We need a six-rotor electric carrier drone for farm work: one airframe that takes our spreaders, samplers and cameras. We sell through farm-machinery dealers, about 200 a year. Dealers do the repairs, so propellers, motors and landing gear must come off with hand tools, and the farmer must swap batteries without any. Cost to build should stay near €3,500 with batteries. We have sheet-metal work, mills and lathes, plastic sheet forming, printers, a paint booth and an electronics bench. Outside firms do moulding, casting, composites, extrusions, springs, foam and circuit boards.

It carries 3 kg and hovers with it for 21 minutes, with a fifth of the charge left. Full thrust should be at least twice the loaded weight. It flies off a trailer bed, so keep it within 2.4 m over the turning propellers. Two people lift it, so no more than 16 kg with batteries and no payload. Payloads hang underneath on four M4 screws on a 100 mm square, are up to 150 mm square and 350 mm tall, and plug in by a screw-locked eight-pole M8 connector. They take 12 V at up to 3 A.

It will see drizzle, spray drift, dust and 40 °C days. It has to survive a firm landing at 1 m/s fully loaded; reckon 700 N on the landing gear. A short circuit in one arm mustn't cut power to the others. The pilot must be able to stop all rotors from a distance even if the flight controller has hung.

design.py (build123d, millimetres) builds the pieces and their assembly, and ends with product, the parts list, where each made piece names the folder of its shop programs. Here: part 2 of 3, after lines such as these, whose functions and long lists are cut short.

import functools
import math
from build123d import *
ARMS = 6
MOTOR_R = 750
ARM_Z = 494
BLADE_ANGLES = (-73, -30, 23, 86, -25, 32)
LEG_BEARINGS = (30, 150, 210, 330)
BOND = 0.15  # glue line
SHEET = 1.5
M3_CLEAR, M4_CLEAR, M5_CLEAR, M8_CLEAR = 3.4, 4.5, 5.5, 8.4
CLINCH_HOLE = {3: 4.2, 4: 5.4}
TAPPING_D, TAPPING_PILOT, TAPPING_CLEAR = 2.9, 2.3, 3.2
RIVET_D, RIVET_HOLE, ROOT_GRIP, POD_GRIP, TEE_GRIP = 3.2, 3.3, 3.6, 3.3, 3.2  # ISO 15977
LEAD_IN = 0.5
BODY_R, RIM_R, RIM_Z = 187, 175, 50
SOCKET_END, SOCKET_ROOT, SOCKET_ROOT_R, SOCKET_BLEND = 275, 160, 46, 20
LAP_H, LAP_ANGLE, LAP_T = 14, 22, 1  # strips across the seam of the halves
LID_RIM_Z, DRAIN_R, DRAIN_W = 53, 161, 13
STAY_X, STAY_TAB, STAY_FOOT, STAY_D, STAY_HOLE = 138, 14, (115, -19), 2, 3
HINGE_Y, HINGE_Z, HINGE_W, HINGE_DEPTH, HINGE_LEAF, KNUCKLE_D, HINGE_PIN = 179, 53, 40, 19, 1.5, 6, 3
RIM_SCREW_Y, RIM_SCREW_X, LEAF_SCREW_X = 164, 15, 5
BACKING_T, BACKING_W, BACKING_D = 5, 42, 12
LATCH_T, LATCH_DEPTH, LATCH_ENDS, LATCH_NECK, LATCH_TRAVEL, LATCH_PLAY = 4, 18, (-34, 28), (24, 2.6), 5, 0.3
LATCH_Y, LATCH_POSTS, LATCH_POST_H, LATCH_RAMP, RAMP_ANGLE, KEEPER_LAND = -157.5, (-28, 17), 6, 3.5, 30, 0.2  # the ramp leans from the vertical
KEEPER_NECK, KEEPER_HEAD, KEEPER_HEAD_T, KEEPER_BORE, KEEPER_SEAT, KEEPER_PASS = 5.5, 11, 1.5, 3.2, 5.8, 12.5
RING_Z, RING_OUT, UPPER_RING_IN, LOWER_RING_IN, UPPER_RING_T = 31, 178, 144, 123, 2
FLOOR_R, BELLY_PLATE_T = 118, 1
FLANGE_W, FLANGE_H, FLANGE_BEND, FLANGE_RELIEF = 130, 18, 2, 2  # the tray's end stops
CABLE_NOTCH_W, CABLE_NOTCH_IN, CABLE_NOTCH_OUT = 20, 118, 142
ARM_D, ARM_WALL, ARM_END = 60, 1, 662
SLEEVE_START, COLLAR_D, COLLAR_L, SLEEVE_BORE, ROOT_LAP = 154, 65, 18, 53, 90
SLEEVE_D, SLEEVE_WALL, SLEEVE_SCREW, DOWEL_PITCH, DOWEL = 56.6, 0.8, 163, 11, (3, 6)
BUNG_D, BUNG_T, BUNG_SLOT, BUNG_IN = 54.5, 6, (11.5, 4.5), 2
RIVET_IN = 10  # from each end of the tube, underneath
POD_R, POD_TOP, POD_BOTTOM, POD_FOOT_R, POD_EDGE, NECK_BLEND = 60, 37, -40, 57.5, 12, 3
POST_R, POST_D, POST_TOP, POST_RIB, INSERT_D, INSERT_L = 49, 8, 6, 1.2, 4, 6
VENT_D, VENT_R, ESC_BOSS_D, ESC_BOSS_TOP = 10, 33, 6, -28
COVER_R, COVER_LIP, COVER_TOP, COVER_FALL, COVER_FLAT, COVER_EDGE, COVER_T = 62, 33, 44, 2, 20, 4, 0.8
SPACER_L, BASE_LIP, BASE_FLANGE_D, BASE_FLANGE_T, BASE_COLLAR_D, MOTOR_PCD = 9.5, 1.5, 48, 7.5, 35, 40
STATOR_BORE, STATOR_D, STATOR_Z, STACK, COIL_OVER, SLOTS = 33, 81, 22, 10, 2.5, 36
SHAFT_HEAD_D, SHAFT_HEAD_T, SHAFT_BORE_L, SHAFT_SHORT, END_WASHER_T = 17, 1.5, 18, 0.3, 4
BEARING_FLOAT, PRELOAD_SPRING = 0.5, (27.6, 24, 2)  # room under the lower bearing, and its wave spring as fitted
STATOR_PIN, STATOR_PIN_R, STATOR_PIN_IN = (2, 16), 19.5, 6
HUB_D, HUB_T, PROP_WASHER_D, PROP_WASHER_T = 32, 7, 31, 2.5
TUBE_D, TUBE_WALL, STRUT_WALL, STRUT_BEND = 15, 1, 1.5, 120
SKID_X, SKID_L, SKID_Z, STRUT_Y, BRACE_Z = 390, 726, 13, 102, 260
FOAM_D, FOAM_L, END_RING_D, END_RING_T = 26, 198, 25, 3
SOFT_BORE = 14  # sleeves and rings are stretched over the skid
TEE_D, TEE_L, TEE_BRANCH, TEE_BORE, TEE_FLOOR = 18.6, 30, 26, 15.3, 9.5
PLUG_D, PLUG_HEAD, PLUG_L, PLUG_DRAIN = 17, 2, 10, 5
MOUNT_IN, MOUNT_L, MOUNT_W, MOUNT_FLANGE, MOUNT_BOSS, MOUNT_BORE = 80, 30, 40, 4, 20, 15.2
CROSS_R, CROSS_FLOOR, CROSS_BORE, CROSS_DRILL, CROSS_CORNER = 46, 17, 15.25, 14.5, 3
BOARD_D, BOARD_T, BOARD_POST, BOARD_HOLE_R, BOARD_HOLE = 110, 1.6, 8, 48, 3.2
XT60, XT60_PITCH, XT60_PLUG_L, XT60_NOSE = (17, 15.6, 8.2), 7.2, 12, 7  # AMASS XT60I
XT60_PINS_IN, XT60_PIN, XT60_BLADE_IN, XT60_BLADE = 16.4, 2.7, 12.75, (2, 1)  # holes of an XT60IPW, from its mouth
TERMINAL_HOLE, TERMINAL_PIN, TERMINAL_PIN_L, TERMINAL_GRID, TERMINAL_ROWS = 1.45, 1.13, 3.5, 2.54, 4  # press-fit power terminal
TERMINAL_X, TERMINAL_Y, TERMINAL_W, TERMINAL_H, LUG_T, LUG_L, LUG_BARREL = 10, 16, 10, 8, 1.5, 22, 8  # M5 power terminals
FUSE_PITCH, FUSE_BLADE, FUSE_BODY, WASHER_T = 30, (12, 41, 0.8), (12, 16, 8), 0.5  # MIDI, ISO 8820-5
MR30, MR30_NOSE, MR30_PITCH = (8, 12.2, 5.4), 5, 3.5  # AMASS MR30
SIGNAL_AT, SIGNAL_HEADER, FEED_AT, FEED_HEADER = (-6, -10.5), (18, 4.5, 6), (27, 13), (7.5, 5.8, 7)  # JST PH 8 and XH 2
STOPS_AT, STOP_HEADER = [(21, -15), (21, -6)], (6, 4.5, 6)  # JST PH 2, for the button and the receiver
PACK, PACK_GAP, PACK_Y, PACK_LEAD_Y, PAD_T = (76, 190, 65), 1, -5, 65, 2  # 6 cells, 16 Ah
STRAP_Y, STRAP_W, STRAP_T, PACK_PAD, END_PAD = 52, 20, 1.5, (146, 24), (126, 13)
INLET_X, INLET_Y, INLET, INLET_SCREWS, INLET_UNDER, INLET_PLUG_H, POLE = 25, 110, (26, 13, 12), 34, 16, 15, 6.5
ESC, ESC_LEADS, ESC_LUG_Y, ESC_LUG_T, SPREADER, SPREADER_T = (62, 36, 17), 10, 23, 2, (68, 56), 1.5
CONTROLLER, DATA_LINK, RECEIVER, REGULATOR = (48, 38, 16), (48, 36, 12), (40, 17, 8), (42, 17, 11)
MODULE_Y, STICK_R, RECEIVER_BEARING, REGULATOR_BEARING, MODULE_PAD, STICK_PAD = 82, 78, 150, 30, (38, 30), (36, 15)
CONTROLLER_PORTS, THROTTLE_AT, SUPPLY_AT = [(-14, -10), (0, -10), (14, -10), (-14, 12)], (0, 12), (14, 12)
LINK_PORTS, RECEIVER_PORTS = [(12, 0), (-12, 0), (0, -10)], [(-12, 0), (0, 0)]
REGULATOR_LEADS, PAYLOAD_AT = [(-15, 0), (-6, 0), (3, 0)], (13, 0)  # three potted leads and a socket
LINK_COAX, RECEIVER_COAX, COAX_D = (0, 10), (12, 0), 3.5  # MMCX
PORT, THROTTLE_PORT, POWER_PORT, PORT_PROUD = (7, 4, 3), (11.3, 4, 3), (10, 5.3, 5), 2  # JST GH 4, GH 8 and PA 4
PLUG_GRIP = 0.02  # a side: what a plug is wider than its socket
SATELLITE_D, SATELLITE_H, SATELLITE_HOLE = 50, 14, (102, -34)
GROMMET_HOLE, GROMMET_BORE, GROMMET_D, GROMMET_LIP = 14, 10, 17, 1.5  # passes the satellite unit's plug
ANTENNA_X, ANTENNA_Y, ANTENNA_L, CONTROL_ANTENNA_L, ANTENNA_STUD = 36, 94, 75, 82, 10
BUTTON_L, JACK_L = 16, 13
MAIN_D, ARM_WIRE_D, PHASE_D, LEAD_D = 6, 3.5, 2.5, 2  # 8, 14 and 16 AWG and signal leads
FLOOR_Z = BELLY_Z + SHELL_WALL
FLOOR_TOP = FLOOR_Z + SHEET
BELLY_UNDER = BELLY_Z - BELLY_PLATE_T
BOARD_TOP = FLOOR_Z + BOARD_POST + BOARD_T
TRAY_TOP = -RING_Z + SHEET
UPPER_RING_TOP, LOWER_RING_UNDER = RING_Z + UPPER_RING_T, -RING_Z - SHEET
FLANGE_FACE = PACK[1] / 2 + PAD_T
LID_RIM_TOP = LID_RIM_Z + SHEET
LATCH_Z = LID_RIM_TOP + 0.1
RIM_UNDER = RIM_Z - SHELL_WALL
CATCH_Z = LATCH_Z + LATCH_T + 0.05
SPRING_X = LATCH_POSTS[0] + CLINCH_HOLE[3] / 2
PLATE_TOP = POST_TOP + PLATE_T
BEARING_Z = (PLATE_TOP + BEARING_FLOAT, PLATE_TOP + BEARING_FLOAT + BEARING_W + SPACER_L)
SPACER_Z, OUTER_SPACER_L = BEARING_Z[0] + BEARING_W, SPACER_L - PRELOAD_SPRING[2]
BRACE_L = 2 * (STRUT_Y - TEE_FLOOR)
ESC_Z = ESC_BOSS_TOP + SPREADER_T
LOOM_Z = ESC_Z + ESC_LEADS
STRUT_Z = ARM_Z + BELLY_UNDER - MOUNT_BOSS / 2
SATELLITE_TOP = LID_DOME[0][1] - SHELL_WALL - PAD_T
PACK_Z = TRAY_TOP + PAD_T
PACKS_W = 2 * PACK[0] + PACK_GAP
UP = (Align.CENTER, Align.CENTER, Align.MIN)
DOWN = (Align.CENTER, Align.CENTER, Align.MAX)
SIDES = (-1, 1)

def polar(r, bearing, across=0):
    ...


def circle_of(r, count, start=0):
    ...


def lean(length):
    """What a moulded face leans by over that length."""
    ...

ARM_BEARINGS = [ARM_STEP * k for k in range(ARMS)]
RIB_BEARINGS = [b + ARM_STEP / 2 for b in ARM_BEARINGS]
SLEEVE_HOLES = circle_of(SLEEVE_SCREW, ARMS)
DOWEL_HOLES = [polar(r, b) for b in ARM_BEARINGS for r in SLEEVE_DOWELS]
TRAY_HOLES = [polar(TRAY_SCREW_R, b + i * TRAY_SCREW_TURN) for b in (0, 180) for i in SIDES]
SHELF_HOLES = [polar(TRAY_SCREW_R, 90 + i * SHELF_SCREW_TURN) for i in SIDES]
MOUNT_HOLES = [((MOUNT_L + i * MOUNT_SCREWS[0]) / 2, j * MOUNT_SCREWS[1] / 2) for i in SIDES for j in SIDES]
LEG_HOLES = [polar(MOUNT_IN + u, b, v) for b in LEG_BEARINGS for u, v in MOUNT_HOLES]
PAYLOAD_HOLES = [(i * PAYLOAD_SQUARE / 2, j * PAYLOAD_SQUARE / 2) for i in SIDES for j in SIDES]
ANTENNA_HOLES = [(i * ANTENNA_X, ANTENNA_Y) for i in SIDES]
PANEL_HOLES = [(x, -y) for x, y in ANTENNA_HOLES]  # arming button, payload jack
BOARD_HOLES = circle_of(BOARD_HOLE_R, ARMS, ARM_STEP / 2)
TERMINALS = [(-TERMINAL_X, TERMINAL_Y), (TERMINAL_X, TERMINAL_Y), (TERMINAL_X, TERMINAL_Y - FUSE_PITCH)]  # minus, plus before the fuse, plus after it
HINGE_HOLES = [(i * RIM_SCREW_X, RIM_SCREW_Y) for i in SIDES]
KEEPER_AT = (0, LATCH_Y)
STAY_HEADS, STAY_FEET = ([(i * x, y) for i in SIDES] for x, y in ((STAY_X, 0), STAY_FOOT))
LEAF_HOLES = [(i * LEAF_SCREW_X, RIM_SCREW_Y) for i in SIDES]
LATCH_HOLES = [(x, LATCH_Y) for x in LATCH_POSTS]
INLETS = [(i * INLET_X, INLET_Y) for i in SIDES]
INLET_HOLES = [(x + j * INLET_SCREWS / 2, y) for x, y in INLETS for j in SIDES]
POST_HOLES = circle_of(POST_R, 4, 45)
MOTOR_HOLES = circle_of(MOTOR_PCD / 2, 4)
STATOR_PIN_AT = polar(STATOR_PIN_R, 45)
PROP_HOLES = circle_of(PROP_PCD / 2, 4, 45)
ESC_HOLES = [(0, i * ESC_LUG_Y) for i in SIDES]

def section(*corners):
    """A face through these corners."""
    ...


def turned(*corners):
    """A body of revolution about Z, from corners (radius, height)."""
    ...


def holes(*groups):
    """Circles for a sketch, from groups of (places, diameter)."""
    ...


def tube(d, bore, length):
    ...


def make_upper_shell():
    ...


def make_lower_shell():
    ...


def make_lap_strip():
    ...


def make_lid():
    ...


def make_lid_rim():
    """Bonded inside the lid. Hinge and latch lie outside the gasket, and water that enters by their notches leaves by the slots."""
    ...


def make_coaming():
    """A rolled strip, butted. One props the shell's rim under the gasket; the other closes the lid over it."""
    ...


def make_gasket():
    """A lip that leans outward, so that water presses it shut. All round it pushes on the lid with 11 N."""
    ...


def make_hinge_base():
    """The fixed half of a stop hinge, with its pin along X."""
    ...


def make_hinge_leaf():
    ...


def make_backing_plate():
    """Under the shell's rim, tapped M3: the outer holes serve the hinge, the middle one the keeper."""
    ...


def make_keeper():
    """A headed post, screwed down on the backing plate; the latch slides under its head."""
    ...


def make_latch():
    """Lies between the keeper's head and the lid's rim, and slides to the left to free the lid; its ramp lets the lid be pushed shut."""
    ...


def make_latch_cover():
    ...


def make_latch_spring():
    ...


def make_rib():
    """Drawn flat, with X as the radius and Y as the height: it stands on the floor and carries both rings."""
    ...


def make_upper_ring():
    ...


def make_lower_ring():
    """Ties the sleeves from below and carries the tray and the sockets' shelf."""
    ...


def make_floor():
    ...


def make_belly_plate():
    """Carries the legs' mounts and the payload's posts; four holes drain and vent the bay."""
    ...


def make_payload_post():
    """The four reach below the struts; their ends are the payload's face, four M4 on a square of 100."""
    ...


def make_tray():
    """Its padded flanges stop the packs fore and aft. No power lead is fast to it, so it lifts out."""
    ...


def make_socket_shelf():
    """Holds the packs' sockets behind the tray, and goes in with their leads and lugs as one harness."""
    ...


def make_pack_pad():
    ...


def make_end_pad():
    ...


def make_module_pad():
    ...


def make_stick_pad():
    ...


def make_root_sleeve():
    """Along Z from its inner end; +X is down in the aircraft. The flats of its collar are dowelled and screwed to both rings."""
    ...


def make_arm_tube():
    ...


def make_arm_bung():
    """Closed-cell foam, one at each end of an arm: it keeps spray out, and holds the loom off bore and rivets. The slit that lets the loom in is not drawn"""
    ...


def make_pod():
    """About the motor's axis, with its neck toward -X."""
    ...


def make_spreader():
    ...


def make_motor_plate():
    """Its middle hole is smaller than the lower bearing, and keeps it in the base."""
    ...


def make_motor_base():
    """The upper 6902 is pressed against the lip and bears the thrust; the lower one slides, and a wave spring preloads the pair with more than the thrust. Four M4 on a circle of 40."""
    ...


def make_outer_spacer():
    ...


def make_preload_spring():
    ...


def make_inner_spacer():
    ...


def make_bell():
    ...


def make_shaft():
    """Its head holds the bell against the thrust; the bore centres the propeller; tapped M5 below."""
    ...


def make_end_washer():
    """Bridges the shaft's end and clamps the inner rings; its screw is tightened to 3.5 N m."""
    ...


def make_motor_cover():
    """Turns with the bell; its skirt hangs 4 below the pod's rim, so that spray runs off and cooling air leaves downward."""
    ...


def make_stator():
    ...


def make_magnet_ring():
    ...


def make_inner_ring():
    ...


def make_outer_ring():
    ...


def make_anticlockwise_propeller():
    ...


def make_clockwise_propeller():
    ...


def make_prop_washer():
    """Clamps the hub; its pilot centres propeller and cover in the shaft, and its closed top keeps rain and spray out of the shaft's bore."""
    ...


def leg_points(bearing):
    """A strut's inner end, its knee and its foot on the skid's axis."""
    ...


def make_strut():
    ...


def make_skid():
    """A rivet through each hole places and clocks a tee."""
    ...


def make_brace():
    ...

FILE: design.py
def tee_outside():
    with BuildPart() as tee:
        Cylinder(TEE_D / 2, TEE_L, rotation=(0, 90, 0))
        with BuildSketch(Plane.XZ):
            Circle(TEE_D / 2 - 0.2)
        extrude(amount=-TEE_BRANCH)
        chamfer([e for e in tee.edges().filter_by(GeomType.CIRCLE) if e.is_closed], 0.7)
    return tee.part


def tee_bores():
    """The bore along X, and the blind one of the branch along +Y, whose floor is a saddle; each has a lead-in."""
    r, half = TEE_BORE / 2, TEE_L / 2
    through = turned((0, -half), (r + 0.3, -half), (r, 0.6 - half), (r, half - 0.6), (r + 0.3, half), (0, half))
    foot = r - lean(TEE_L / 2)
    branch = turned((0, 0), (foot, 0), (foot + lean(TEE_BRANCH), TEE_BRANCH - 0.6), (r + 0.3, TEE_BRANCH), (0, TEE_BRANCH))
    saddle = Cylinder(TEE_FLOOR, TEE_L, rotation=(90, 0, 0), mode=Mode.PRIVATE).rotate(Axis.Z, 90)
    return through.rotate(Axis.Y, 90), branch.rotate(Axis.X, -90) - saddle


def make_tee():
    """Its hole takes a rivet on the skid; on a strut, the epoxy is let in by it."""
    with BuildPart() as tee:
        add(tee_outside())
        add(tee_bores(), mode=Mode.SUBTRACT)
        Cylinder(RIVET_HOLE / 2, TEE_D, align=DOWN, mode=Mode.SUBTRACT)
    return tee.part


def mount_outline():
    """Across the strut, which lies on the origin; the flange is on top."""
    with BuildSketch() as outline:
        Circle(MOUNT_BOSS / 2)
        Rectangle(MOUNT_BOSS, MOUNT_BOSS / 2, align=(Align.CENTER, Align.MIN))
        with Locations((0, MOUNT_BOSS / 2)):
            Rectangle(MOUNT_W, MOUNT_FLANGE, align=(Align.CENTER, Align.MAX))
    return outline.sketch


def make_leg_mount():
    with BuildPart() as mount:
        with BuildSketch():
            add(mount_outline())
            Circle(MOUNT_BORE / 2, mode=Mode.SUBTRACT)
        extrude(amount=MOUNT_L)
        with BuildSketch(Plane.XZ):
            add(holes(([(v, u) for u, v in MOUNT_HOLES], M4_CLEAR)))
        extrude(amount=-MOUNT_BOSS, mode=Mode.SUBTRACT)
    return mount.part


def cross_outline():
    with BuildSketch() as outline:
        for bearing in LEG_BEARINGS[:2]:
            Rectangle(2 * CROSS_R, MOUNT_BOSS, rotation=bearing)
        fillet([v for v in outline.vertices() if math.hypot(v.X, v.Y) < CROSS_R], CROSS_CORNER)
    return outline.sketch


def make_leg_cross():
    """Joins the four struts, so that their moments cancel here and not in the belly."""
    r, drill = CROSS_BORE / 2, CROSS_DRILL / 2
    bore = turned((0, CROSS_FLOOR - 1 - 0.6 * drill), (drill, CROSS_FLOOR - 1), (drill, CROSS_FLOOR), (r, CROSS_FLOOR), (r, CROSS_R - LEAD_IN), (r + LEAD_IN, CROSS_R), (0, CROSS_R)).rotate(Axis.Y, 90)
    with BuildPart() as cross:
        with BuildSketch():
            add(cross_outline())
        extrude(amount=MOUNT_BOSS)
        with Locations(*[Pos(0, 0, MOUNT_BOSS / 2) * Rot(0, 0, b) for b in LEG_BEARINGS]):
            add(bore, mode=Mode.SUBTRACT)
    return cross.part


def make_skid_sleeve():
    return tube(FOAM_D, SOFT_BORE, FOAM_L)


def make_end_ring():
    return tube(END_RING_D, SOFT_BORE, END_RING_T)


def plug_profile():
    r = TUBE_D / 2 - TUBE_WALL - BOND
    return [(r - LEAD_IN, -PLUG_L), (r, LEAD_IN - PLUG_L), (r, 0), (PLUG_D / 2, 0), (PLUG_D / 2, PLUG_HEAD - LEAD_IN), (PLUG_D / 2 - LEAD_IN, PLUG_HEAD)]


def make_skid_plug():
    return turned((PLUG_DRAIN / 2, -PLUG_L), *plug_profile(), (PLUG_DRAIN / 2, PLUG_HEAD))


# ================================================================ electrics

def make_distribution_board():
    with BuildPart() as board:
        with BuildSketch():
            Circle(BOARD_D / 2)
            socket_pins = [polar(BOARD_D / 2 - XT60_PINS_IN, b, i * XT60_PITCH / 2) for b in ARM_BEARINGS for i in SIDES]
            add(holes((BOARD_HOLES, BOARD_HOLE), (socket_pins, XT60_PIN)), mode=Mode.SUBTRACT)
            with PolarLocations(BOARD_D / 2 - XT60_BLADE_IN, ARMS):
                SlotOverall(*XT60_BLADE, rotation=90, mode=Mode.SUBTRACT)
            with Locations(*TERMINALS):
                with GridLocations(TERMINAL_GRID, TERMINAL_GRID, TERMINAL_ROWS, TERMINAL_ROWS):
                    Circle(TERMINAL_HOLE / 2, mode=Mode.SUBTRACT)
        extrude(amount=BOARD_T)
    return board.part


def plug_key(size, grip=0):
    """The keyed section of a plug's nose, across X."""
    w, h, cut = size[1] / 2 - 1 + grip, size[2] / 2 - 1 + grip, size[2] / 4
    return Plane.YZ * section((-w, -h), (w - cut, -h), (w, cut - h), (w, h - cut), (w - cut, h), (-w, h))


def make_arm_socket():
    """Its mouth lies on the origin and faces +X."""
    with BuildPart() as socket:
        Box(*XT60, align=(Align.MAX, Align.CENTER, Align.CENTER))
        extrude(plug_key(XT60), amount=XT60_NOSE, dir=(-1, 0, 0), mode=Mode.SUBTRACT)
    return socket.part


def power_plug(size, nose):
    with BuildPart() as plug:
        Box(*size, align=(Align.MIN, Align.CENTER, Align.CENTER))
        fillet(plug.edges().filter_by(Axis.X), 1.5)
        extrude(plug_key(size, PLUG_GRIP), amount=nose, dir=(-1, 0, 0))
    return plug.part


def make_arm_plug():
    return power_plug((XT60_PLUG_L, *XT60[1:]), XT60_NOSE)


def make_motor_plug():
    return power_plug(MR30, MR30_NOSE)


def make_main_fuse():
    with BuildPart() as fuse:
        with BuildSketch():
            RectangleRounded(*FUSE_BLADE[:2], 2)
            add(holes(([(0, i * FUSE_PITCH / 2) for i in SIDES], M5_CLEAR)), mode=Mode.SUBTRACT)
        extrude(amount=FUSE_BLADE[2])
        with Locations((0, 0, FUSE_BLADE[2] / 2)):
            Box(*FUSE_BODY)
    return fuse.part


def make_power_terminal():
    """The corners of its square pins cut into the plating of the board's holes."""
    with BuildPart() as terminal:
        Box(TERMINAL_W, TERMINAL_W, TERMINAL_H, align=UP)
        with Locations((0, 0, TERMINAL_H)):
            Hole(2.5, TERMINAL_H - 0.5)
        with GridLocations(TERMINAL_GRID, TERMINAL_GRID, TERMINAL_ROWS, TERMINAL_ROWS):
            Box(TERMINAL_PIN, TERMINAL_PIN, TERMINAL_PIN_L, align=DOWN)
    return terminal.part


def make_ring_lug():
    with BuildPart() as lug:
        with BuildSketch():
            Circle(TERMINAL_W / 2)
            Rectangle(LUG_BARREL, LUG_L / 2, align=(Align.CENTER, Align.MIN))
            Circle(M5_CLEAR / 2, mode=Mode.SUBTRACT)
        extrude(amount=LUG_T)
        with Locations((0, LUG_L * 0.7, LUG_BARREL / 2 + 0.2)):
            Cylinder(LUG_BARREL / 2, LUG_L * 0.6, rotation=(90, 0, 0))
    return lug.part


def header(size):
    with BuildPart() as socket:
        Box(*size, align=UP)
        with Locations((0, 0, size[2])):
            Box(size[0] - 1.4, size[1] - 1.4, PORT[2] + 1, align=DOWN, mode=Mode.SUBTRACT)
    return socket.part


def header_plug(size):
    with BuildPart() as plug:
        Box(size[0] - 1.4 + 2 * PLUG_GRIP, size[1] - 1.4, PORT[2] + 1, align=DOWN)
        Box(size[0] - 0.6, size[1] - 1.4, PORT_PROUD, align=UP)
    return plug.part


def make_signal_header():
    return header(SIGNAL_HEADER)


def make_signal_plug():
    return header_plug(SIGNAL_HEADER)


def make_feed_header():
    return header(FEED_HEADER)


def make_feed_plug():
    return header_plug(FEED_HEADER)


def make_stop_header():
    return header(STOP_HEADER)


def make_stop_plug():
    return header_plug(STOP_HEADER)


def module(size, *sockets, coax=None):
    """A cased unit with sockets in its top, from groups of (places, size)."""
    with BuildPart() as unit:
        with BuildSketch():
            RectangleRounded(*size[:2], 3)
        extrude(amount=size[2])
        chamfer(unit.edges().group_by(Axis.Z)[-1], 0.8)
        for places, socket in sockets:
            with Locations(*[(*p, size[2]) for p in places]):
                Box(*socket, align=DOWN, mode=Mode.SUBTRACT)
        if coax:
            with Locations((*coax, size[2])):
                Hole(COAX_D / 2, PORT[2])
    return unit.part


def make_flight_controller():
    return module(CONTROLLER, (CONTROLLER_PORTS, PORT), ([THROTTLE_AT], THROTTLE_PORT), ([SUPPLY_AT], POWER_PORT))


def make_data_link():
    return module(DATA_LINK, (LINK_PORTS, PORT), coax=LINK_COAX)


def make_receiver():
    return module(RECEIVER, (RECEIVER_PORTS, PORT), coax=RECEIVER_COAX)


def make_regulator():
    return module(REGULATOR, ([PAYLOAD_AT], POWER_PORT))


def port_plug(size):
    with BuildPart() as plug:
        Box(size[0] + 2 * PLUG_GRIP, *size[1:], align=DOWN)
        Box(size[0] + 1, size[1], PORT_PROUD, align=UP)
    return plug.part


def make_lead_plug():
    return port_plug(PORT)


def make_throttle_plug():
    return port_plug(THROTTLE_PORT)


def make_supply_plug():
    return port_plug(POWER_PORT)


def make_coax_plug():
    nose = COAX_D / 2 + PLUG_GRIP
    return turned((0, -PORT[2]), (nose, -PORT[2]), (nose, 0), (nose + 0.5, 0), (nose + 0.5, PORT_PROUD), (0, PORT_PROUD))


def make_satellite_unit():
    with BuildPart() as unit:
        Cylinder(SATELLITE_D / 2, SATELLITE_H, align=DOWN)
        fillet(unit.edges().sort_by(Axis.Z)[0], 3)
    return unit.part


def make_grommet():
    bore, groove, lip, top = GROMMET_BORE / 2, GROMMET_HOLE / 2, GROMMET_D / 2, SHEET + GROMMET_LIP
    return turned((bore, -GROMMET_LIP), (groove, -GROMMET_LIP), (lip, -0.5), (lip, 0), (groove, 0), (groove, SHEET), (lip, SHEET), (lip, SHEET + 0.5), (groove, top), (bore, top))


def make_speed_controller():
    with BuildPart() as unit:
        with BuildSketch():
            RectangleRounded(*ESC[:2], 3)
        extrude(amount=ESC[2])
        with Locations((0, 0, ESC[2])):
            with GridLocations(0, 4, 1, 8):  # cooling grooves
                Box(ESC[0], 2, 3, align=DOWN, mode=Mode.SUBTRACT)
        with BuildSketch():
            SlotCenterToCenter(2 * ESC_LUG_Y, 8, rotation=90)
            add(holes((ESC_HOLES, TAPPING_CLEAR)), mode=Mode.SUBTRACT)
        extrude(amount=ESC_LUG_T)
        extrude(Pos(ESC[0] / 2, 0, ESC_LEADS) * plug_key(MR30), amount=MR30_NOSE, dir=(-1, 0, 0), mode=Mode.SUBTRACT)
    return unit.part


def make_battery():
    with BuildPart() as pack:
        Box(*PACK, align=UP)
        fillet(pack.edges(), 4)
    return pack.part


def make_strap():
    """Round both packs and under the tray."""
    low, high = -RING_Z, PACK_Z + PACK[2]
    with BuildPart() as strap:
        with BuildSketch(Plane.XZ):
            with Locations((0, (low + high) / 2)):
                RectangleRounded(PACKS_W + 2 * STRAP_T, high - low + 2 * STRAP_T, 1 + STRAP_T)
                RectangleRounded(PACKS_W, high - low, 1, mode=Mode.SUBTRACT)
        extrude(amount=STRAP_W / 2, both=True)
    return strap.part


def inlet_key(grip=0):
    w, h = INLET[0] / 2 - 1.5 + grip, INLET[1] / 2 - 1.5 + grip
    return section((-w, -h), (w - 3, -h), (w, 3 - h), (w, h - 3), (w - 3, h), (-w, h))


def make_pack_socket():
    with BuildPart() as socket:
        Box(*INLET, align=UP)
        Box(INLET[0] - 2, INLET[1] - 2, INLET_UNDER, align=DOWN)
        with BuildSketch():
            RectangleRounded(INLET_SCREWS + 8, INLET[1], 3)
            add(holes(([(i * INLET_SCREWS / 2, 0) for i in SIDES], M3_CLEAR)), mode=Mode.SUBTRACT)
        extrude(amount=2)
        with BuildSketch(Plane.XY.offset(INLET[2])):
            add(inlet_key())
        extrude(amount=-XT60_NOSE, mode=Mode.SUBTRACT)
    return socket.part


def make_pack_plug():
    with BuildPart() as plug:
        with BuildSketch():
            RectangleRounded(*INLET[:2], 3)
        extrude(amount=INLET_PLUG_H)
        with BuildSketch():
            add(inlet_key(PLUG_GRIP))
        extrude(amount=-XT60_NOSE)
    return plug.part


def whip(length):
    """On an M8 x 1 stud, through which its coaxial lead leaves."""
    return turned((0, ANTENNA_STUD), (4, ANTENNA_STUD), (4, 0), (6.5, 0), (6.5, -4), (5, -6), (5, -18), (4, -22), (3.2, 2 - length), (2, -length), (0, -length))


def make_antenna():
    return whip(ANTENNA_L)


def make_control_antenna():
    return whip(CONTROL_ANTENNA_L)


def make_arming_button():
    return turned((0, 3), (3, 3), (3, 1.5), (5.2, 1.5), (5.8, 0), (4, 0), (4, -11), (3, -11), (3, -BUTTON_L), (0, -BUTTON_L))


def make_payload_jack():
    """An M8 socket to IEC 61076-2-104: the payload's plug screws into its mouth and seals there."""
    return turned((4, 8), (5, 8), (5, 2), (6, 2), (6, 0), (4, 0), (4, -9), (3.25, -9), (3.25, -JACK_L), (0, -JACK_L), (0, 7), (2.6, 7), (2.6, 2.5), (4, 2.5))


# ================================================================ fasteners

def hex_socket(flats, top, depth):
    with BuildPart() as key:
        with BuildSketch(Plane.XY.offset(top)):
            RegularPolygon(flats / 2, 6, major_radius=False)
        extrude(amount=-depth)
    return key.part


def make_cap_screw(d, length):
    """ISO 4762."""
    head, flats = {3: (5.5, 2.5), 4: (7, 3)}[d]
    with BuildPart() as screw:
        add(turned((0, -length), (0.38 * d, -length), (d / 2, 0.12 * d - length), (d / 2, 0), (head / 2, 0), (head / 2, 0.9 * d), (head / 2 - 0.1 * d, d), (0, d)))
        add(hex_socket(flats, d, 0.55 * d), mode=Mode.SUBTRACT)
    return screw.part


def make_button_screw(d, length):
    """ISO 7380."""
    head, flats, high = 1.9 * d, {3: 2, 5: 3}[d], 0.55 * d
    with BuildPart() as screw:
        with BuildSketch(Plane.XZ):
            with BuildLine():
                Polyline((0.4 * d, high), (0, high), (0, -length), (0.38 * d, -length), (d / 2, 0.12 * d - length), (d / 2, 0), (head / 2, 0), (head / 2, 0.15 * high))
                RadiusArc((head / 2, 0.15 * high), (0.4 * d, high), -head * 0.7)
            make_face()
        revolve(axis=Axis.Z)
        add(hex_socket(flats, high, 0.6 * high), mode=Mode.SUBTRACT)
    return screw.part


def make_tapping_screw(length):
    r = TAPPING_D / 2
    with BuildPart() as screw:
        add(turned((0, -length), (0.3, -length), (r, 2.3 - length), (r, 0), (2.75, 0), (2.75, 1.4), (1.8, 2.4), (0, 2.4)))
        with Locations((0, 0, 2.4)):
            for turn in (0, 90):
                Box(3, 0.7, 1.3, align=DOWN, rotation=(0, 0, turn), mode=Mode.SUBTRACT)
    return screw.part


def make_blind_rivet(grip):
    """As set."""
    r = RIVET_D / 2
    return turned((0, -grip - 2), (r, -grip - 2), (2.3, -grip - 0.8), (2.3, -grip), (r, -grip), (r, 0), (3.25, 0), (3.25, 0.3), (r, 0.9), (0.9, 0.9), (0.9, -1), (0, -1))


def make_dowel(d, length):
    """ISO 2338."""
    r, edge = d / 2, d / 10
    return turned((0, 0), (r - edge, 0), (r, edge), (r, length - edge), (r - edge, length), (0, length))


def make_wave_washer():
    """DIN 137 M5."""
    return tube(10, 5.3, WASHER_T)


def make_clinch_nut(d):
    body, high = {3: (6.3, 1.5), 4: (7.9, 2)}[d]
    shank = CLINCH_HOLE[d] / 2
    return turned((d / 2, -0.9), (shank, -0.9), (shank, 0), (body / 2, 0), (body / 2, high), (d / 2, high))


def make_standoff(length):
    return tube(CLINCH_HOLE[3], 3, length)


def make_insert():
    return turned((1.5, 0), (INSERT_D / 2, 0), (INSERT_D / 2, -INSERT_L), (1.5, -INSERT_L))


def make_panel_nut():
    """ISO 4035 M8 x 1."""
    with BuildPart() as nut:
        with BuildSketch():
            RegularPolygon(6.5, 6, major_radius=False)
            Circle(4, mode=Mode.SUBTRACT)
        extrude(amount=4)
    return nut.part


# ================================================================ places

BODY = Pos(0, 0, ARM_Z)
FLIP = Rot(180, 0, 0)
ARM_PLACES = [BODY * Rot(0, 0, b) for b in ARM_BEARINGS]
POD_PLACES = [arm * Pos(MOTOR_R, 0, 0) for arm in ARM_PLACES]
ROTOR_PLACES = [BODY * Pos(*polar(MOTOR_R, b)) * Rot(0, 0, a) for b, a in zip(ARM_BEARINGS, BLADE_ANGLES)]
MODULE_Z = FLOOR_TOP + PAD_T
CONTROLLER_PLACE, LINK_PLACE = BODY * Pos(0, -MODULE_Y, MODULE_Z), BODY * Pos(0, MODULE_Y, MODULE_Z)
RECEIVER_PLACE, REGULATOR_PLACE = (BODY * Rot(0, 0, b) * Pos(STICK_R, 0, z) for b, z in ((RECEIVER_BEARING, MODULE_Z), (REGULATOR_BEARING, FLOOR_TOP)))


def at(spots, z, frame=BODY, turn=Location()):
    return [frame * Pos(x, y, z) * turn for x, y in spots]


def in_each(frames, spots, z, turn=Location()):
    return [place for frame in frames for place in at(spots, z, frame, turn)]


def along_arm(arm, radius):
    """For what is drawn along Z: outward along the arm from that radius, with its +X down."""
    return arm * Pos(radius, 0, 0) * Rot(0, 90, 0)


def strut_place(bearing):
    start, knee, foot = leg_points(bearing)
    return Plane(start, x_dir=knee - start, z_dir=(knee - start).cross(foot - knee)).location


def strut_way(bearing):
    start, knee, foot = leg_points(bearing)
    return (foot - knee).normalized()


def brace_point(bearing):
    foot, way = leg_points(bearing)[2], strut_way(bearing)
    return foot + way * (BRACE_Z - SKID_Z) / way.Z


def tee_place(middle, through, branch):
    """With its hole facing down."""
    side = Vector(through).cross(Vector(branch))
    way = math.copysign(1, side.Z)
    return Plane(middle, x_dir=Vector(through) * way, z_dir=side * way).location


def skid_place(bearing):
    """On the side of that leg, with +X toward the holes of its tees."""
    foot = leg_points(bearing)[2]
    return Plane((foot.X, -SKID_L / 2, SKID_Z), x_dir=-Plane(tee_place(foot, (0, 1, 0), -strut_way(bearing))).z_dir, z_dir=(0, 1, 0)).location


def skid_end(x, end, inward):
    """On the skid's axis, so far in from that end, with +Z toward the end."""
    return Plane((x, end * (SKID_L / 2 - inward), SKID_Z), z_dir=(0, end, 0)).location


SKID_ENDS = [(math.copysign(SKID_X, x), math.copysign(1, y)) for x, y in (polar(1, b) for b in LEG_BEARINGS)]
SKID_TEES = [tee_place(leg_points(b)[2], (0, 1, 0), -strut_way(b)) for b in LEG_BEARINGS]
PORT_PLACES = at(CONTROLLER_PORTS, CONTROLLER[2], CONTROLLER_PLACE) + at(LINK_PORTS, DATA_LINK[2], LINK_PLACE) + at(RECEIVER_PORTS, RECEIVER[2], RECEIVER_PLACE)
THROTTLE_PLACES = at([THROTTLE_AT], CONTROLLER[2], CONTROLLER_PLACE)
SUPPLY_PLACES = at([SUPPLY_AT], CONTROLLER[2], CONTROLLER_PLACE) + at([PAYLOAD_AT], REGULATOR[2], REGULATOR_PLACE)
BUNG_RADII = (SLEEVE_START + BUNG_IN, MOTOR_R - POD_R - BUNG_IN - BUNG_T)
COAX_PLACES = [LINK_PLACE * Pos(*LINK_COAX, DATA_LINK[2]), RECEIVER_PLACE * Pos(*RECEIVER_COAX, RECEIVER[2])]
XT60_Z, TERMINAL_TOP = BOARD_TOP + XT60[2] / 2, BOARD_TOP + TERMINAL_H
LUG_SEATS = (TERMINAL_TOP, TERMINAL_TOP + FUSE_BLADE[2])
WASHER_PLACES = [BODY * Pos(*spot, z) for spot, z in zip(TERMINALS, (*(seat + LUG_T for seat in LUG_SEATS), LUG_SEATS[1]))]


# ================================================================ wiring

def run(corners, d, frame=BODY, body="frame"):
    """Points and directions along straight runs between the corners, with bends of a little over three diameters."""
    spots = [(frame * Pos(c)).position for c in corners]
    ways = [(b - a).normalized() for a, b in zip(spots, spots[1:])]
    through = [(spots[0], ways[0])]
    for corner, before, after in zip(spots[1:], ways, ways[1:]):
        reach = 3.15 * d * math.tan(math.radians(before.get_angle(after)) / 2)
        through += [(corner - before * reach, before), (corner + after * reach, after)]
    through.append((spots[-1], ways[-1]))
    apart = [through[0]] + [b for a, b in zip(through, through[1:]) if (b[0] - a[0]).length > 1.5]
    apart[-1] = through[-1]
    return [[body, [round(v, 2) for v in spot], [round(v, 3) for v in way]] for spot, way in apart]


def cable(d, colour, *runs):
    return {"d": d, "finish": f"{colour} rubber", "through": [point for part in runs for point in part]}


def port(number, places=PORT_PLACES):
    """The top of that plug, in the body."""
    spot = places[number - 1].position
    return (spot.X, spot.Y, spot.Z - ARM_Z + PORT_PROUD)


def lead(colour, start, end, level, *via, last=None):
    """Up from one plug, across the lower bay at that level, and down to another; with last, it changes to that level at the last point on its way."""
    corners = [(x, y, level) for x, y in (start[:2], *via, end[:2])]
    if last:
        corners[-2:] = [(x, y, last) for x, y, z in corners[-2:]]
    return cable(LEAD_D, colour, run([start, *corners, end], LEAD_D))


def wiring():
    low, middle, high, highest = -42, -39.7, -38, -35.5
    riser = (CABLE_NOTCH_IN + CABLE_NOTCH_OUT) / 2
    turn, turn_z, loop_z, loop_x, coils = 49, LOOM_Z + 16, LOOM_Z + 13, -24, 34.5
    cables = []
    for arm, pod in zip(ARM_PLACES, POD_PLACES):
        for y, d, colour in ((-XT60_PITCH / 2, ARM_WIRE_D, "red"), (XT60_PITCH / 2, ARM_WIRE_D, "black"), (0, LEAD_D, "white")):
            cables.append(cable(d, colour, run([(BOARD_D / 2 + XT60_PLUG_L, y, XT60_Z), (riser, y, XT60_Z), (riser, y, LOOM_Z), (MOTOR_R - ESC[0] / 2, y, LOOM_Z)], d, arm)))
        # The phase leads are 160 long and lie in a loop under the motor's plate: the motor stands clear of the pod while they are plugged in
        for y in (-MR30_PITCH, 0, MR30_PITCH):
            cables.append(cable(PHASE_D, "black", run([(ESC[0] / 2 + MR30[0], y, LOOM_Z), (turn, y, LOOM_Z), (turn, y, turn_z), (loop_x + y, y, loop_z), (loop_x + y, coils - y, loop_z),
                                                       (0, coils - y, loop_z), (0, coils - y, STATOR_Z - COIL_OVER)], PHASE_D, pod)))
    under, pack_top, plug_top = TRAY_TOP - 7, PACK_Z + PACK[2], TRAY_TOP + INLET[2] + INLET_PLUG_H
    for side, colour, seat in zip(SIDES, ("black", "red"), LUG_SEATS):
        x, pole, lug_z = side * TERMINAL_X, side * (INLET_X + POLE - 1), seat + LUG_BARREL / 2 + 0.2
        cables.append(cable(MAIN_D, colour, run([(x, TERMINAL_Y + LUG_L, lug_z), (x, 46, lug_z), (x + 5 * side, 66, under), (pole, 90, under), (pole, INLET_Y - INLET[1] / 2 + 1, under)], MAIN_D)))
        # A pack's leads leave at its rear end, away from the compass; they are 110 long and arch, so that its plug lifts right out
        for x in (INLET_X - POLE, INLET_X + POLE):
            arch = [(x * side, y, z) for y, z in ((PACK_LEAD_Y, pack_top), (PACK_LEAD_Y, pack_top + 21), (INLET_Y, pack_top + 21), (INLET_Y, plug_top))]
            cables.append(cable(MAIN_D, "red" if (x - INLET_X) * side > 0 else "black", run(arch, MAIN_D)))
    # The link between the packs runs 5 below the tips of the sockets' screws
    link, link_z = INLET_X - INLET[0] / 2 + 1, TRAY_TOP - INLET_UNDER + 4
    cables.append(cable(MAIN_D, "blue", run([(-link, INLET_Y, link_z), (link, INLET_Y, link_z)], MAIN_D)))
    signal, feed, button_stop, radio_stop = ((*spot, BOARD_TOP + size[2] + PORT_PROUD)
                                             for spot, size in ((SIGNAL_AT, SIGNAL_HEADER), (FEED_AT, FEED_HEADER), *((spot, STOP_HEADER) for spot in STOPS_AT)))
    left, right = ((*spot, BELLY_UNDER + ANTENNA_STUD) for spot in ANTENNA_HOLES)
    button = (*PANEL_HOLES[0], BELLY_UNDER + BUTTON_L)
    jack_supply, jack_video, jack_control = ((PANEL_HOLES[1][0] + x, PANEL_HOLES[1][1] + y, BELLY_UNDER + JACK_L) for x, y in circle_of(2, 3))
    inlet, five_volts, twelve_volts = (port(n, at(REGULATOR_LEADS, REGULATOR[2] - PORT_PROUD, REGULATOR_PLACE)) for n in (1, 2, 3))
    cables += [
        lead("white", signal, port(1, THROTTLE_PLACES), high), lead("red", feed, inlet, middle), lead("red", five_volts, port(1, SUPPLY_PLACES), high, (58, -30)),
        lead("yellow", twelve_volts, port(5), low, (60, 64), (36, 82)), lead("yellow", port(2, SUPPLY_PLACES), jack_supply, low, (86, 0), (70, -60)),
        lead("grey", jack_control, port(2), high, (22, -106), (6, -106)), lead("black", jack_video, port(7), low, (44, -40), (42, 56), (24, 72)),
        lead("black", port(2, COAX_PLACES), left, low), lead("black", port(1, COAX_PLACES), right, low),
        lead("grey", port(6), port(1), low, (-38, 76), (-42, -30), (-40, -70), last=high), lead("grey", port(8), port(4), high, (-56, -10), (-16, -48)),
        lead("blue", button, button_stop, highest), lead("blue", port(9), radio_stop, highest, (-62, 4))]
    x, y = SATELLITE_HOLE
    satellite_z, end = SATELLITE_TOP - SATELLITE_H / 2, port(3)
    cables.append(cable(LEAD_D, "black",
                        run([(0, SATELLITE_D / 2, satellite_z), (0, 60, satellite_z), (-70, 100, 68), (-50, 124, 62)], LEAD_D, body="lid"),
                        run([(-50, 128, 30), (-10, 134, 0), (40, 130, 25), (92, 96, 10), (x + 10, 30, -10), (x, y, -10), (x, y, high), (60, -78, high), (*end[:2], high), end], LEAD_D)))
    # Two stays of polyester cord, 360 long between their knots, come taut as the lid reaches the hinge's stop; they hang slack when it is shut, and are drawn straight
    for foot, head in zip(STAY_FEET, STAY_HEADS):
        ends = (("frame", [*foot, ARM_Z + TRAY_TOP]), ("lid", [*head, ARM_Z + LID_RIM_Z]))
        cables.append({"d": STAY_D, "finish": "black fabric", "through": [[body, spot, [0, 0, 1]] for body, spot in ends]})
    return cables


if __name__ == "__main__":
    rib, strip, sleeve, arm_tube, pod = make_rib(), make_lap_strip(), make_root_sleeve(), make_arm_tube(), make_pod()
    spreader, speed_controller, plate, base, stator = make_spreader(), make_speed_controller(), make_motor_plate(), make_motor_base(), make_stator()
    outer_ring, inner_ring, outer_spacer, inner_spacer = make_outer_ring(), make_inner_ring(), make_outer_spacer(), make_inner_spacer()

    bell, magnet_ring, shaft, end_washer, cover = make_bell(), make_magnet_ring(), make_shaft(), make_end_washer(), make_motor_cover()
    clockwise, anticlockwise, prop_washer = make_clockwise_propeller(), make_anticlockwise_propeller(), make_prop_washer()
    strut, mount, tee, skid, brace = make_strut(), make_leg_mount(), make_tee(), make_skid(), make_brace()
    skid_sleeve, end_ring, skid_plug = make_skid_sleeve(), make_end_ring(), make_skid_plug()
    arm_socket, arm_plug, terminal, lug, lead_plug = make_arm_socket(), make_arm_plug(), make_power_terminal(), make_ring_lug(), make_lead_plug()
    battery, strap, pack_socket, pack_plug, end_pad = make_battery(), make_strap(), make_pack_socket(), make_pack_plug(), make_end_pad()
    bung, preload_spring, payload_post, stop_header, stop_plug = make_arm_bung(), make_preload_spring(), make_payload_post(), make_stop_header(), make_stop_plug()
    supply_plug, sleeve_dowel, stator_pin, tee_rivet = make_supply_plug(), make_dowel(*DOWEL), make_dowel(*STATOR_PIN), make_blind_rivet(TEE_GRIP)
    backing_plate, coaming, motor_plug, coax_plug, wave_washer = make_backing_plate(), make_coaming(), make_motor_plug(), make_coax_plug(), make_wave_washer()
    pack_pad, module_pad, stick_pad, panel_nut, insert = make_pack_pad(), make_module_pad(), make_stick_pad(), make_panel_nut(), make_insert()
    m3x5, m3x6, m3x8, m5x8, m5x10 = (make_button_screw(*size) for size in ((3, 5), (3, 6), (3, 8), (5, 8), (5, 10)))
    m3x16, m4x10, m4x12 = (make_cap_screw(*size) for size in ((3, 16), (4, 10), (4, 12)))
    tapping_screw, root_rivet, pod_rivet = make_tapping_screw(13), make_blind_rivet(ROOT_GRIP), make_blind_rivet(POD_GRIP)
    clinch_m3, clinch_m4, board_post, latch_post = make_clinch_nut(3), make_clinch_nut(4), make_standoff(BOARD_POST), make_standoff(LATCH_POST_H)
    hinge_place, hub_top = BODY * Pos(0, HINGE_Y, HINGE_Z), COVER_TOP + HUB_T

    assembly = Compound(children=[
        BODY * make_lower_shell(),  # Lower shell-1
        BODY * make_upper_shell(),  # Upper shell-1
        *[BODY * Rot(0, 0, b - LAP_ANGLE / 2) * strip for b in RIB_BEARINGS],  # Lap strip
        BODY * Pos(0, 0, FLOOR_Z) * make_floor(),  # Floor-1
        *[place * clinch_m4 for place in at(LEG_HOLES + PAYLOAD_HOLES, FLOOR_TOP)],  # Floor nut
        *[place * board_post for place in at(BOARD_HOLES, FLOOR_Z)],  # Board post
        *[BODY * Rot(0, 0, b) * Rot(90, 0, 0) * Pos(0, 0, -SHEET / 2) * rib for b in RIB_BEARINGS],  # Rib
        BODY * Pos(0, 0, LOWER_RING_UNDER) * make_lower_ring(),  # Lower ring-1
        *[place * clinch_m3 for place in at(TRAY_HOLES + SHELF_HOLES, LOWER_RING_UNDER, turn=FLIP)],  # Ring nut
        BODY * Pos(0, 0, RING_Z) * make_upper_ring(),  # Upper ring-1
        *[along_arm(arm, SLEEVE_START) * sleeve for arm in ARM_PLACES],  # Root sleeve
        *[place * m3x6 for place in at(SLEEVE_HOLES, LOWER_RING_UNDER, turn=FLIP) + at(SLEEVE_HOLES, UPPER_RING_TOP)],  # Sleeve screw
        *[place * sleeve_dowel for place in at(DOWEL_HOLES, -UPPER_RING_TOP) + at(DOWEL_HOLES, UPPER_RING_TOP, turn=FLIP)],  # Sleeve dowel
        *[along_arm(arm, radius) * bung for radius in BUNG_RADII for arm in ARM_PLACES],  # Arm bung
        BODY * Pos(0, 0, BELLY_UNDER) * make_belly_plate(),  # Belly plate-1
        *[place * payload_post for place in at(PAYLOAD_HOLES, BELLY_UNDER)],  # Payload post
        Pos(0, 0, STRUT_Z - MOUNT_BOSS / 2) * make_leg_cross(),  # Leg cross-1
        *[strut_place(b) * strut for b in LEG_BEARINGS],  # Strut
        *[Pos(0, 0, STRUT_Z) * Rot(0, 0, b) * Plane((MOUNT_IN, 0, 0), x_dir=(0, 1, 0), z_dir=(1, 0, 0)).location * mount for b in LEG_BEARINGS],  # Leg mount
        *[place * m4x12 for place in at(LEG_HOLES, BELLY_UNDER - MOUNT_FLANGE, turn=FLIP)],  # Leg screw
        *[place * tee for place in SKID_TEES],  # Tee
        *[tee_place(brace_point(b), strut_way(b), (0, -end, 0)) * tee for b, (x, end) in zip(LEG_BEARINGS, SKID_ENDS)],  # Tee
        *[Pos(side * brace_point(LEG_BEARINGS[0]).X, BRACE_L / 2, BRACE_Z) * Rot(90, 0, 0) * brace for side in (1, -1)],  # Brace
        *[skid_place(b) * skid for b in LEG_BEARINGS[:2]],  # Skid
        *[place * Pos(0, 0, -TEE_D / 2) * FLIP * tee_rivet for place in SKID_TEES],  # Tee rivet
        *[skid_end(x, end, END_RING_T + FOAM_L) * skid_sleeve for x, end in SKID_ENDS],  # Skid sleeve
        *[skid_end(x, end, inward) * end_ring for inward in (2 * END_RING_T + FOAM_L, END_RING_T) for x, end in SKID_ENDS],  # End ring
        *[skid_end(x, end, 0) * skid_plug for x, end in SKID_ENDS],  # Skid plug
        *[along_arm(arm, SOCKET_END) * arm_tube for arm in ARM_PLACES[:4]],  # Arm tube
        *[along_arm(arm, SOCKET_END) * arm_tube for arm in ARM_PLACES[4:]],  # Nose arm tube
        *[place * root_rivet for place in in_each(ARM_PLACES, [(SOCKET_END + RIVET_IN, 0)], -ARM_D / 2, FLIP)],  # Root rivet
        *[place * pod_rivet for place in in_each(ARM_PLACES, [(ARM_END - RIVET_IN, 0)], -ARM_D / 2, FLIP)],  # Pod rivet
        *[place * pod for place in POD_PLACES],  # Pod
        *[place * insert for place in in_each(POD_PLACES, POST_HOLES, POST_TOP)],  # Pod insert
        *[place * Pos(0, 0, ESC_BOSS_TOP) * spreader for place in POD_PLACES],  # Heat spreader
        *[place * Pos(0, 0, ESC_Z) * speed_controller for place in POD_PLACES],  # Speed controller
        *[place * Pos(ESC[0] / 2, 0, LOOM_Z) * motor_plug for place in POD_PLACES],  # Motor plug
        *[place * tapping_screw for place in in_each(POD_PLACES, ESC_HOLES, ESC_Z + ESC_LUG_T)],  # Controller screw
        *[place * Pos(0, 0, POST_TOP) * plate for place in POD_PLACES],  # Motor plate
        *[place * m3x8 for place in in_each(POD_PLACES, POST_HOLES, PLATE_TOP)],  # Plate screw
        *[place * base for place in POD_PLACES],  # Motor base
        *[place * m4x10 for place in in_each(POD_PLACES, MOTOR_HOLES, POST_TOP, FLIP)],  # Motor screw
        *[place * stator for place in POD_PLACES],  # Stator
        *[place * stator_pin for place in in_each(POD_PLACES, [STATOR_PIN_AT], PLATE_TOP + BASE_FLANGE_T - STATOR_PIN_IN)],  # Stator pin
        *[place * Pos(0, 0, z) * outer_ring for place in POD_PLACES for z in BEARING_Z],  # Bearing outer ring
        *[place * Pos(0, 0, z) * inner_ring for place in POD_PLACES for z in BEARING_Z],  # Bearing inner ring
        *[place * Pos(0, 0, SPACER_Z + PRELOAD_SPRING[2]) * outer_spacer for place in POD_PLACES],  # Outer spacer
        *[place * Pos(0, 0, SPACER_Z) * preload_spring for place in POD_PLACES],  # Preload spring
        *[place * Pos(0, 0, SPACER_Z) * inner_spacer for place in POD_PLACES],  # Inner spacer
        *[place * bell for place in ROTOR_PLACES],  # Bell
        *[place * magnet_ring for place in ROTOR_PLACES],  # Magnet ring
        *[place * shaft for place in ROTOR_PLACES],  # Shaft
        *[place * Pos(0, 0, BEARING_Z[0] - END_WASHER_T) * end_washer for place in ROTOR_PLACES],  # End washer
        *[place * m5x10 for place in in_each(ROTOR_PLACES, [(0, 0)], BEARING_Z[0] - END_WASHER_T, FLIP)],  # End screw
        *[place * cover for place in ROTOR_PLACES],  # Motor cover
        *[place * Pos(0, 0, COVER_TOP + HUB_T / 2) * clockwise for place in ROTOR_PLACES[0::2]],  # Clockwise propeller
        *[place * Pos(0, 0, COVER_TOP + HUB_T / 2) * anticlockwise for place in ROTOR_PLACES[1::2]],  # Anticlockwise propeller
        *[place * Pos(0, 0, hub_top) * prop_washer for place in ROTOR_PLACES],  # Propeller washer
        *[place * m3x16 for place in in_each(ROTOR_PLACES, PROP_HOLES, hub_top + PROP_WASHER_T)],  # Propeller screw
        BODY * Pos(0, 0, BOARD_TOP - BOARD_T) * make_distribution_board(),  # Distribution board-1
        *[place * m3x5 for place in at(BOARD_HOLES, BOARD_TOP)],  # Board screw
        *[arm * Pos(BOARD_D / 2, 0, XT60_Z) * arm_socket for arm in ARM_PLACES],  # Arm socket
        *[arm * Pos(BOARD_D / 2, 0, XT60_Z) * arm_plug for arm in ARM_PLACES],  # Arm plug
        *[place * terminal for place in at(TERMINALS, BOARD_TOP)],  # Power terminal
        BODY * Pos(TERMINAL_X, TERMINAL_Y - FUSE_PITCH / 2, TERMINAL_TOP) * make_main_fuse(),  # Main fuse-1
        *[BODY * Pos(*spot, seat) * lug for spot, seat in zip(TERMINALS, LUG_SEATS)],  # Ring lug
        *[place * wave_washer for place in WASHER_PLACES],  # Terminal washer
        *[place * Pos(0, 0, WASHER_T) * m5x8 for place in WASHER_PLACES],  # Terminal screw
        BODY * Pos(*SIGNAL_AT, BOARD_TOP) * make_signal_header(),  # Signal header-1
        BODY * Pos(*SIGNAL_AT, BOARD_TOP + SIGNAL_HEADER[2]) * make_signal_plug(),  # Signal plug-1
        BODY * Pos(*FEED_AT, BOARD_TOP) * make_feed_header(),  # Feed header-1
        BODY * Pos(*FEED_AT, BOARD_TOP + FEED_HEADER[2]) * make_feed_plug(),  # Feed plug-1
        *[place * stop_header for place in at(STOPS_AT, BOARD_TOP)],  # Stop header
        *[place * stop_plug for place in at(STOPS_AT, BOARD_TOP + STOP_HEADER[2])],  # Stop plug
        *[place * Pos(0, 0, -PAD_T) * module_pad for place in (CONTROLLER_PLACE, LINK_PLACE)],  # Module pad
        BODY * Pos(0, 0, SATELLITE_TOP) * module_pad,  # Module pad-3
        RECEIVER_PLACE * Pos(0, 0, -PAD_T) * stick_pad,  # Stick pad-1
        CONTROLLER_PLACE * make_flight_controller(),  # Flight controller-1
        LINK_PLACE * make_data_link(),  # Data link-1
        RECEIVER_PLACE * make_receiver(),  # Receiver-1
        REGULATOR_PLACE * make_regulator(),  # Regulator-1
        *[place * lead_plug for place in PORT_PLACES],  # Lead plug
        THROTTLE_PLACES[0] * make_throttle_plug(),  # Throttle plug-1
        *[place * supply_plug for place in SUPPLY_PLACES],  # Supply plug
        *[place * coax_plug for place in COAX_PLACES],  # Coax plug
        BODY * Pos(*ANTENNA_HOLES[0], BELLY_UNDER) * make_control_antenna(),  # Control antenna-1
        BODY * Pos(*ANTENNA_HOLES[1], BELLY_UNDER) * make_antenna(),  # Antenna-1
        BODY * Pos(*PANEL_HOLES[0], BELLY_UNDER) * FLIP * make_arming_button(),  # Arming button-1
        BODY * Pos(*PANEL_HOLES[1], BELLY_UNDER) * FLIP * make_payload_jack(),  # Payload jack-1
        *[place * panel_nut for place in at(PANEL_HOLES + ANTENNA_HOLES, FLOOR_TOP)],  # Panel nut
        BODY * Pos(0, 0, -RING_Z) * make_tray(),  # Tray-1
        *[place * m3x6 for place in at(TRAY_HOLES + SHELF_HOLES, TRAY_TOP)],  # Tray screw
        BODY * Pos(0, 0, -RING_Z) * make_socket_shelf(),  # Socket shelf-1
        *[place * clinch_m3 for place in at(INLET_HOLES, -RING_Z, turn=FLIP)],  # Tray nut
        BODY * Pos(*SATELLITE_HOLE, -RING_Z) * make_grommet(),  # Grommet-1
        *[place * pack_socket for place in at(INLETS, TRAY_TOP)],  # Pack socket
        *[place * m3x6 for place in at(INLET_HOLES, TRAY_TOP + 2)],  # Socket screw
        *[place * pack_plug for place in at(INLETS, TRAY_TOP + INLET[2])],  # Pack plug
        *[BODY * Pos(0, PACK_Y + i * STRAP_Y, TRAY_TOP) * pack_pad for i in SIDES],  # Pack pad
        *[BODY * Pos(0, PACK_Y + i * FLANGE_FACE, TRAY_TOP + FLANGE_H - END_PAD[1] / 2) * Rot(i * 90, 0, 0) * end_pad for i in SIDES],  # End pad
        *[BODY * Pos(i * (PACK[0] + PACK_GAP) / 2, PACK_Y, PACK_Z) * battery for i in SIDES],  # Battery
        *[BODY * Pos(0, PACK_Y + i * STRAP_Y, 0) * strap for i in SIDES],  # Strap
        *[BODY * Pos(0, 0, z) * coaming for z in (UPPER_RING_TOP, LID_RIM_TOP)],  # Coaming
        *[place * backing_plate for place in at([(0, RIM_SCREW_Y), KEEPER_AT], RIM_UNDER - BACKING_T)],  # Backing plate
        BODY * Pos(*KEEPER_AT) * make_keeper(),  # Keeper-1
        BODY * Pos(*KEEPER_AT, CATCH_Z + KEEPER_HEAD_T) * make_button_screw(3, 16),  # Keeper screw-1
        BODY * Pos(0, 0, RIM_Z) * make_gasket(),  # Gasket-1
        hinge_place * make_hinge_base(),  # Hinge base-1
        hinge_place * make_hinge_leaf(),  # Hinge leaf-1
        *[place * m3x8 for place in at(HINGE_HOLES, RIM_Z + HINGE_LEAF)],  # Hinge screw
        BODY * Pos(0, 0, LID_RIM_Z) * make_lid_rim(),  # Lid rim-1
        *[place * clinch_m3 for place in at(LEAF_HOLES, LID_RIM_Z, turn=FLIP)],  # Lid nut
        *[place * m3x5 for place in at(LEAF_HOLES, LID_RIM_TOP + HINGE_LEAF)],  # Leaf screw
        *[place * latch_post for place in at(LATCH_HOLES, LID_RIM_Z)],  # Latch post
        BODY * make_latch(),  # Latch-1
        BODY * Pos(SPRING_X, LATCH_Y, LATCH_Z + LATCH_T / 2) * Rot(0, 90, 0) * make_latch_spring(),  # Latch spring-1
        BODY * Pos(0, 0, LID_RIM_Z + LATCH_POST_H) * make_latch_cover(),  # Latch cover-1
        *[place * m3x5 for place in at(LATCH_HOLES, LID_RIM_Z + LATCH_POST_H + BELLY_PLATE_T)],  # Latch screw
        BODY * make_lid(),  # Lid-1
        BODY * Pos(0, 0, SATELLITE_TOP) * make_satellite_unit(),  # Satellite unit-1
    ])

    def some(name, first, last=None):
        return [f"{name}-{n}" for n in range(first, (last or first) + 1)]

    def share(name, number, count):
        """The copies that belong to that arm or leg, which has so many."""
        return some(name, (number - 1) * count + 1, number * count)

    def pairs(name, count, other, how):
        return [[copy, other, how] for copy in some(name, 1, count)]

    def put(copies, way=None, travel=30):
        step = {"put": [copies] if isinstance(copies, str) else copies}
        return {**step, "from": [round(v, 5) for v in way], "travel": travel} if way else step

    def made(name, material, finish):
        return {name: {"folder": name.lower().replace(" ", "_"), "material": material, "finish": finish}}

    def bought(name, what, finish, grams, **more):
        return {name: {"bought": what, "finish": finish, "grams": grams, **more}}

    def thread(male, d, pitch, top, bottom):
        return [{"male": male, "d": d, "pitch": pitch, "from": [0, 0, top], "to": [0, 0, bottom]}]

    def tube_of(n):
        return f"Arm tube-{n}" if n <= 4 else f"Nose arm tube-{n - 4}"

    def propeller_of(n):
        return f"Clockwise propeller-{(n + 1) // 2}" if n % 2 else f"Anticlockwise propeller-{n // 2}"

    ABOVE, BELOW = (0, 0, 1), (0, 0, -1)
    ROTORS, GEAR_SIDES = range(1, ARMS + 1), ((1, (1, 4)), (2, (2, 3)))
    ALLOY, HARD_ALLOY, WHITE, BLACK = "aluminium 6061-T6", "aluminium 7075-T6", "white paint", "black anodised aluminium"
    MOTOR_KIT = "frameless outrunner motor kit 8110, 36 slots 42 magnets, 100 rpm/V, 48 V 25 A, varnished and plated"
    PROPELLER = "one-piece carbon propeller 26 inch class, balanced, bore 10 and four M3 on 23, {}"
    WHIP = "sealed through-hole whip antenna {}, M8 x 1 stud, with coaxial lead"
    HINGE = "brass stop hinge 40 x 19 x 1.5, opens 110 degrees"

    def leg_steps(n):
        outward = (*polar(1, LEG_BEARINGS[n - 1]), 0)
        return [{"group": f"leg {n}", "steps": [put(f"Strut-{n}"), put(f"Leg mount-{n}", [-v for v in outward], 100)]}, put(f"@leg {n}", outward, 40)]

    def gear_steps(side, legs):
        lower = strut_way(LEG_BEARINGS[legs[0] - 1])
        skid_steps = [put(f"Skid-{side}")]
        for n in legs:
            end = (0, SKID_ENDS[n - 1][1], 0)
            skid_steps += [put(f"Tee-{n}", end, 290), put(f"Tee rivet-{n}", -Plane(SKID_TEES[n - 1]).z_dir)]
            skid_steps += [put(copy, end, 290) for copy in (f"End ring-{n}", f"Skid sleeve-{n}", f"End ring-{n + 4}", f"Skid plug-{n}")]
        return [{"group": f"skid {side}", "steps": skid_steps},
                {"group": f"brace {side}", "steps": [put(f"Brace-{side}"), *(put(f"Tee-{n + 4}", (0, SKID_ENDS[n - 1][1], 0)) for n in legs)]},
                *(step for n in legs for step in leg_steps(n)), put(f"@brace {side}", lower, 310), put(f"@skid {side}", lower, 40)]
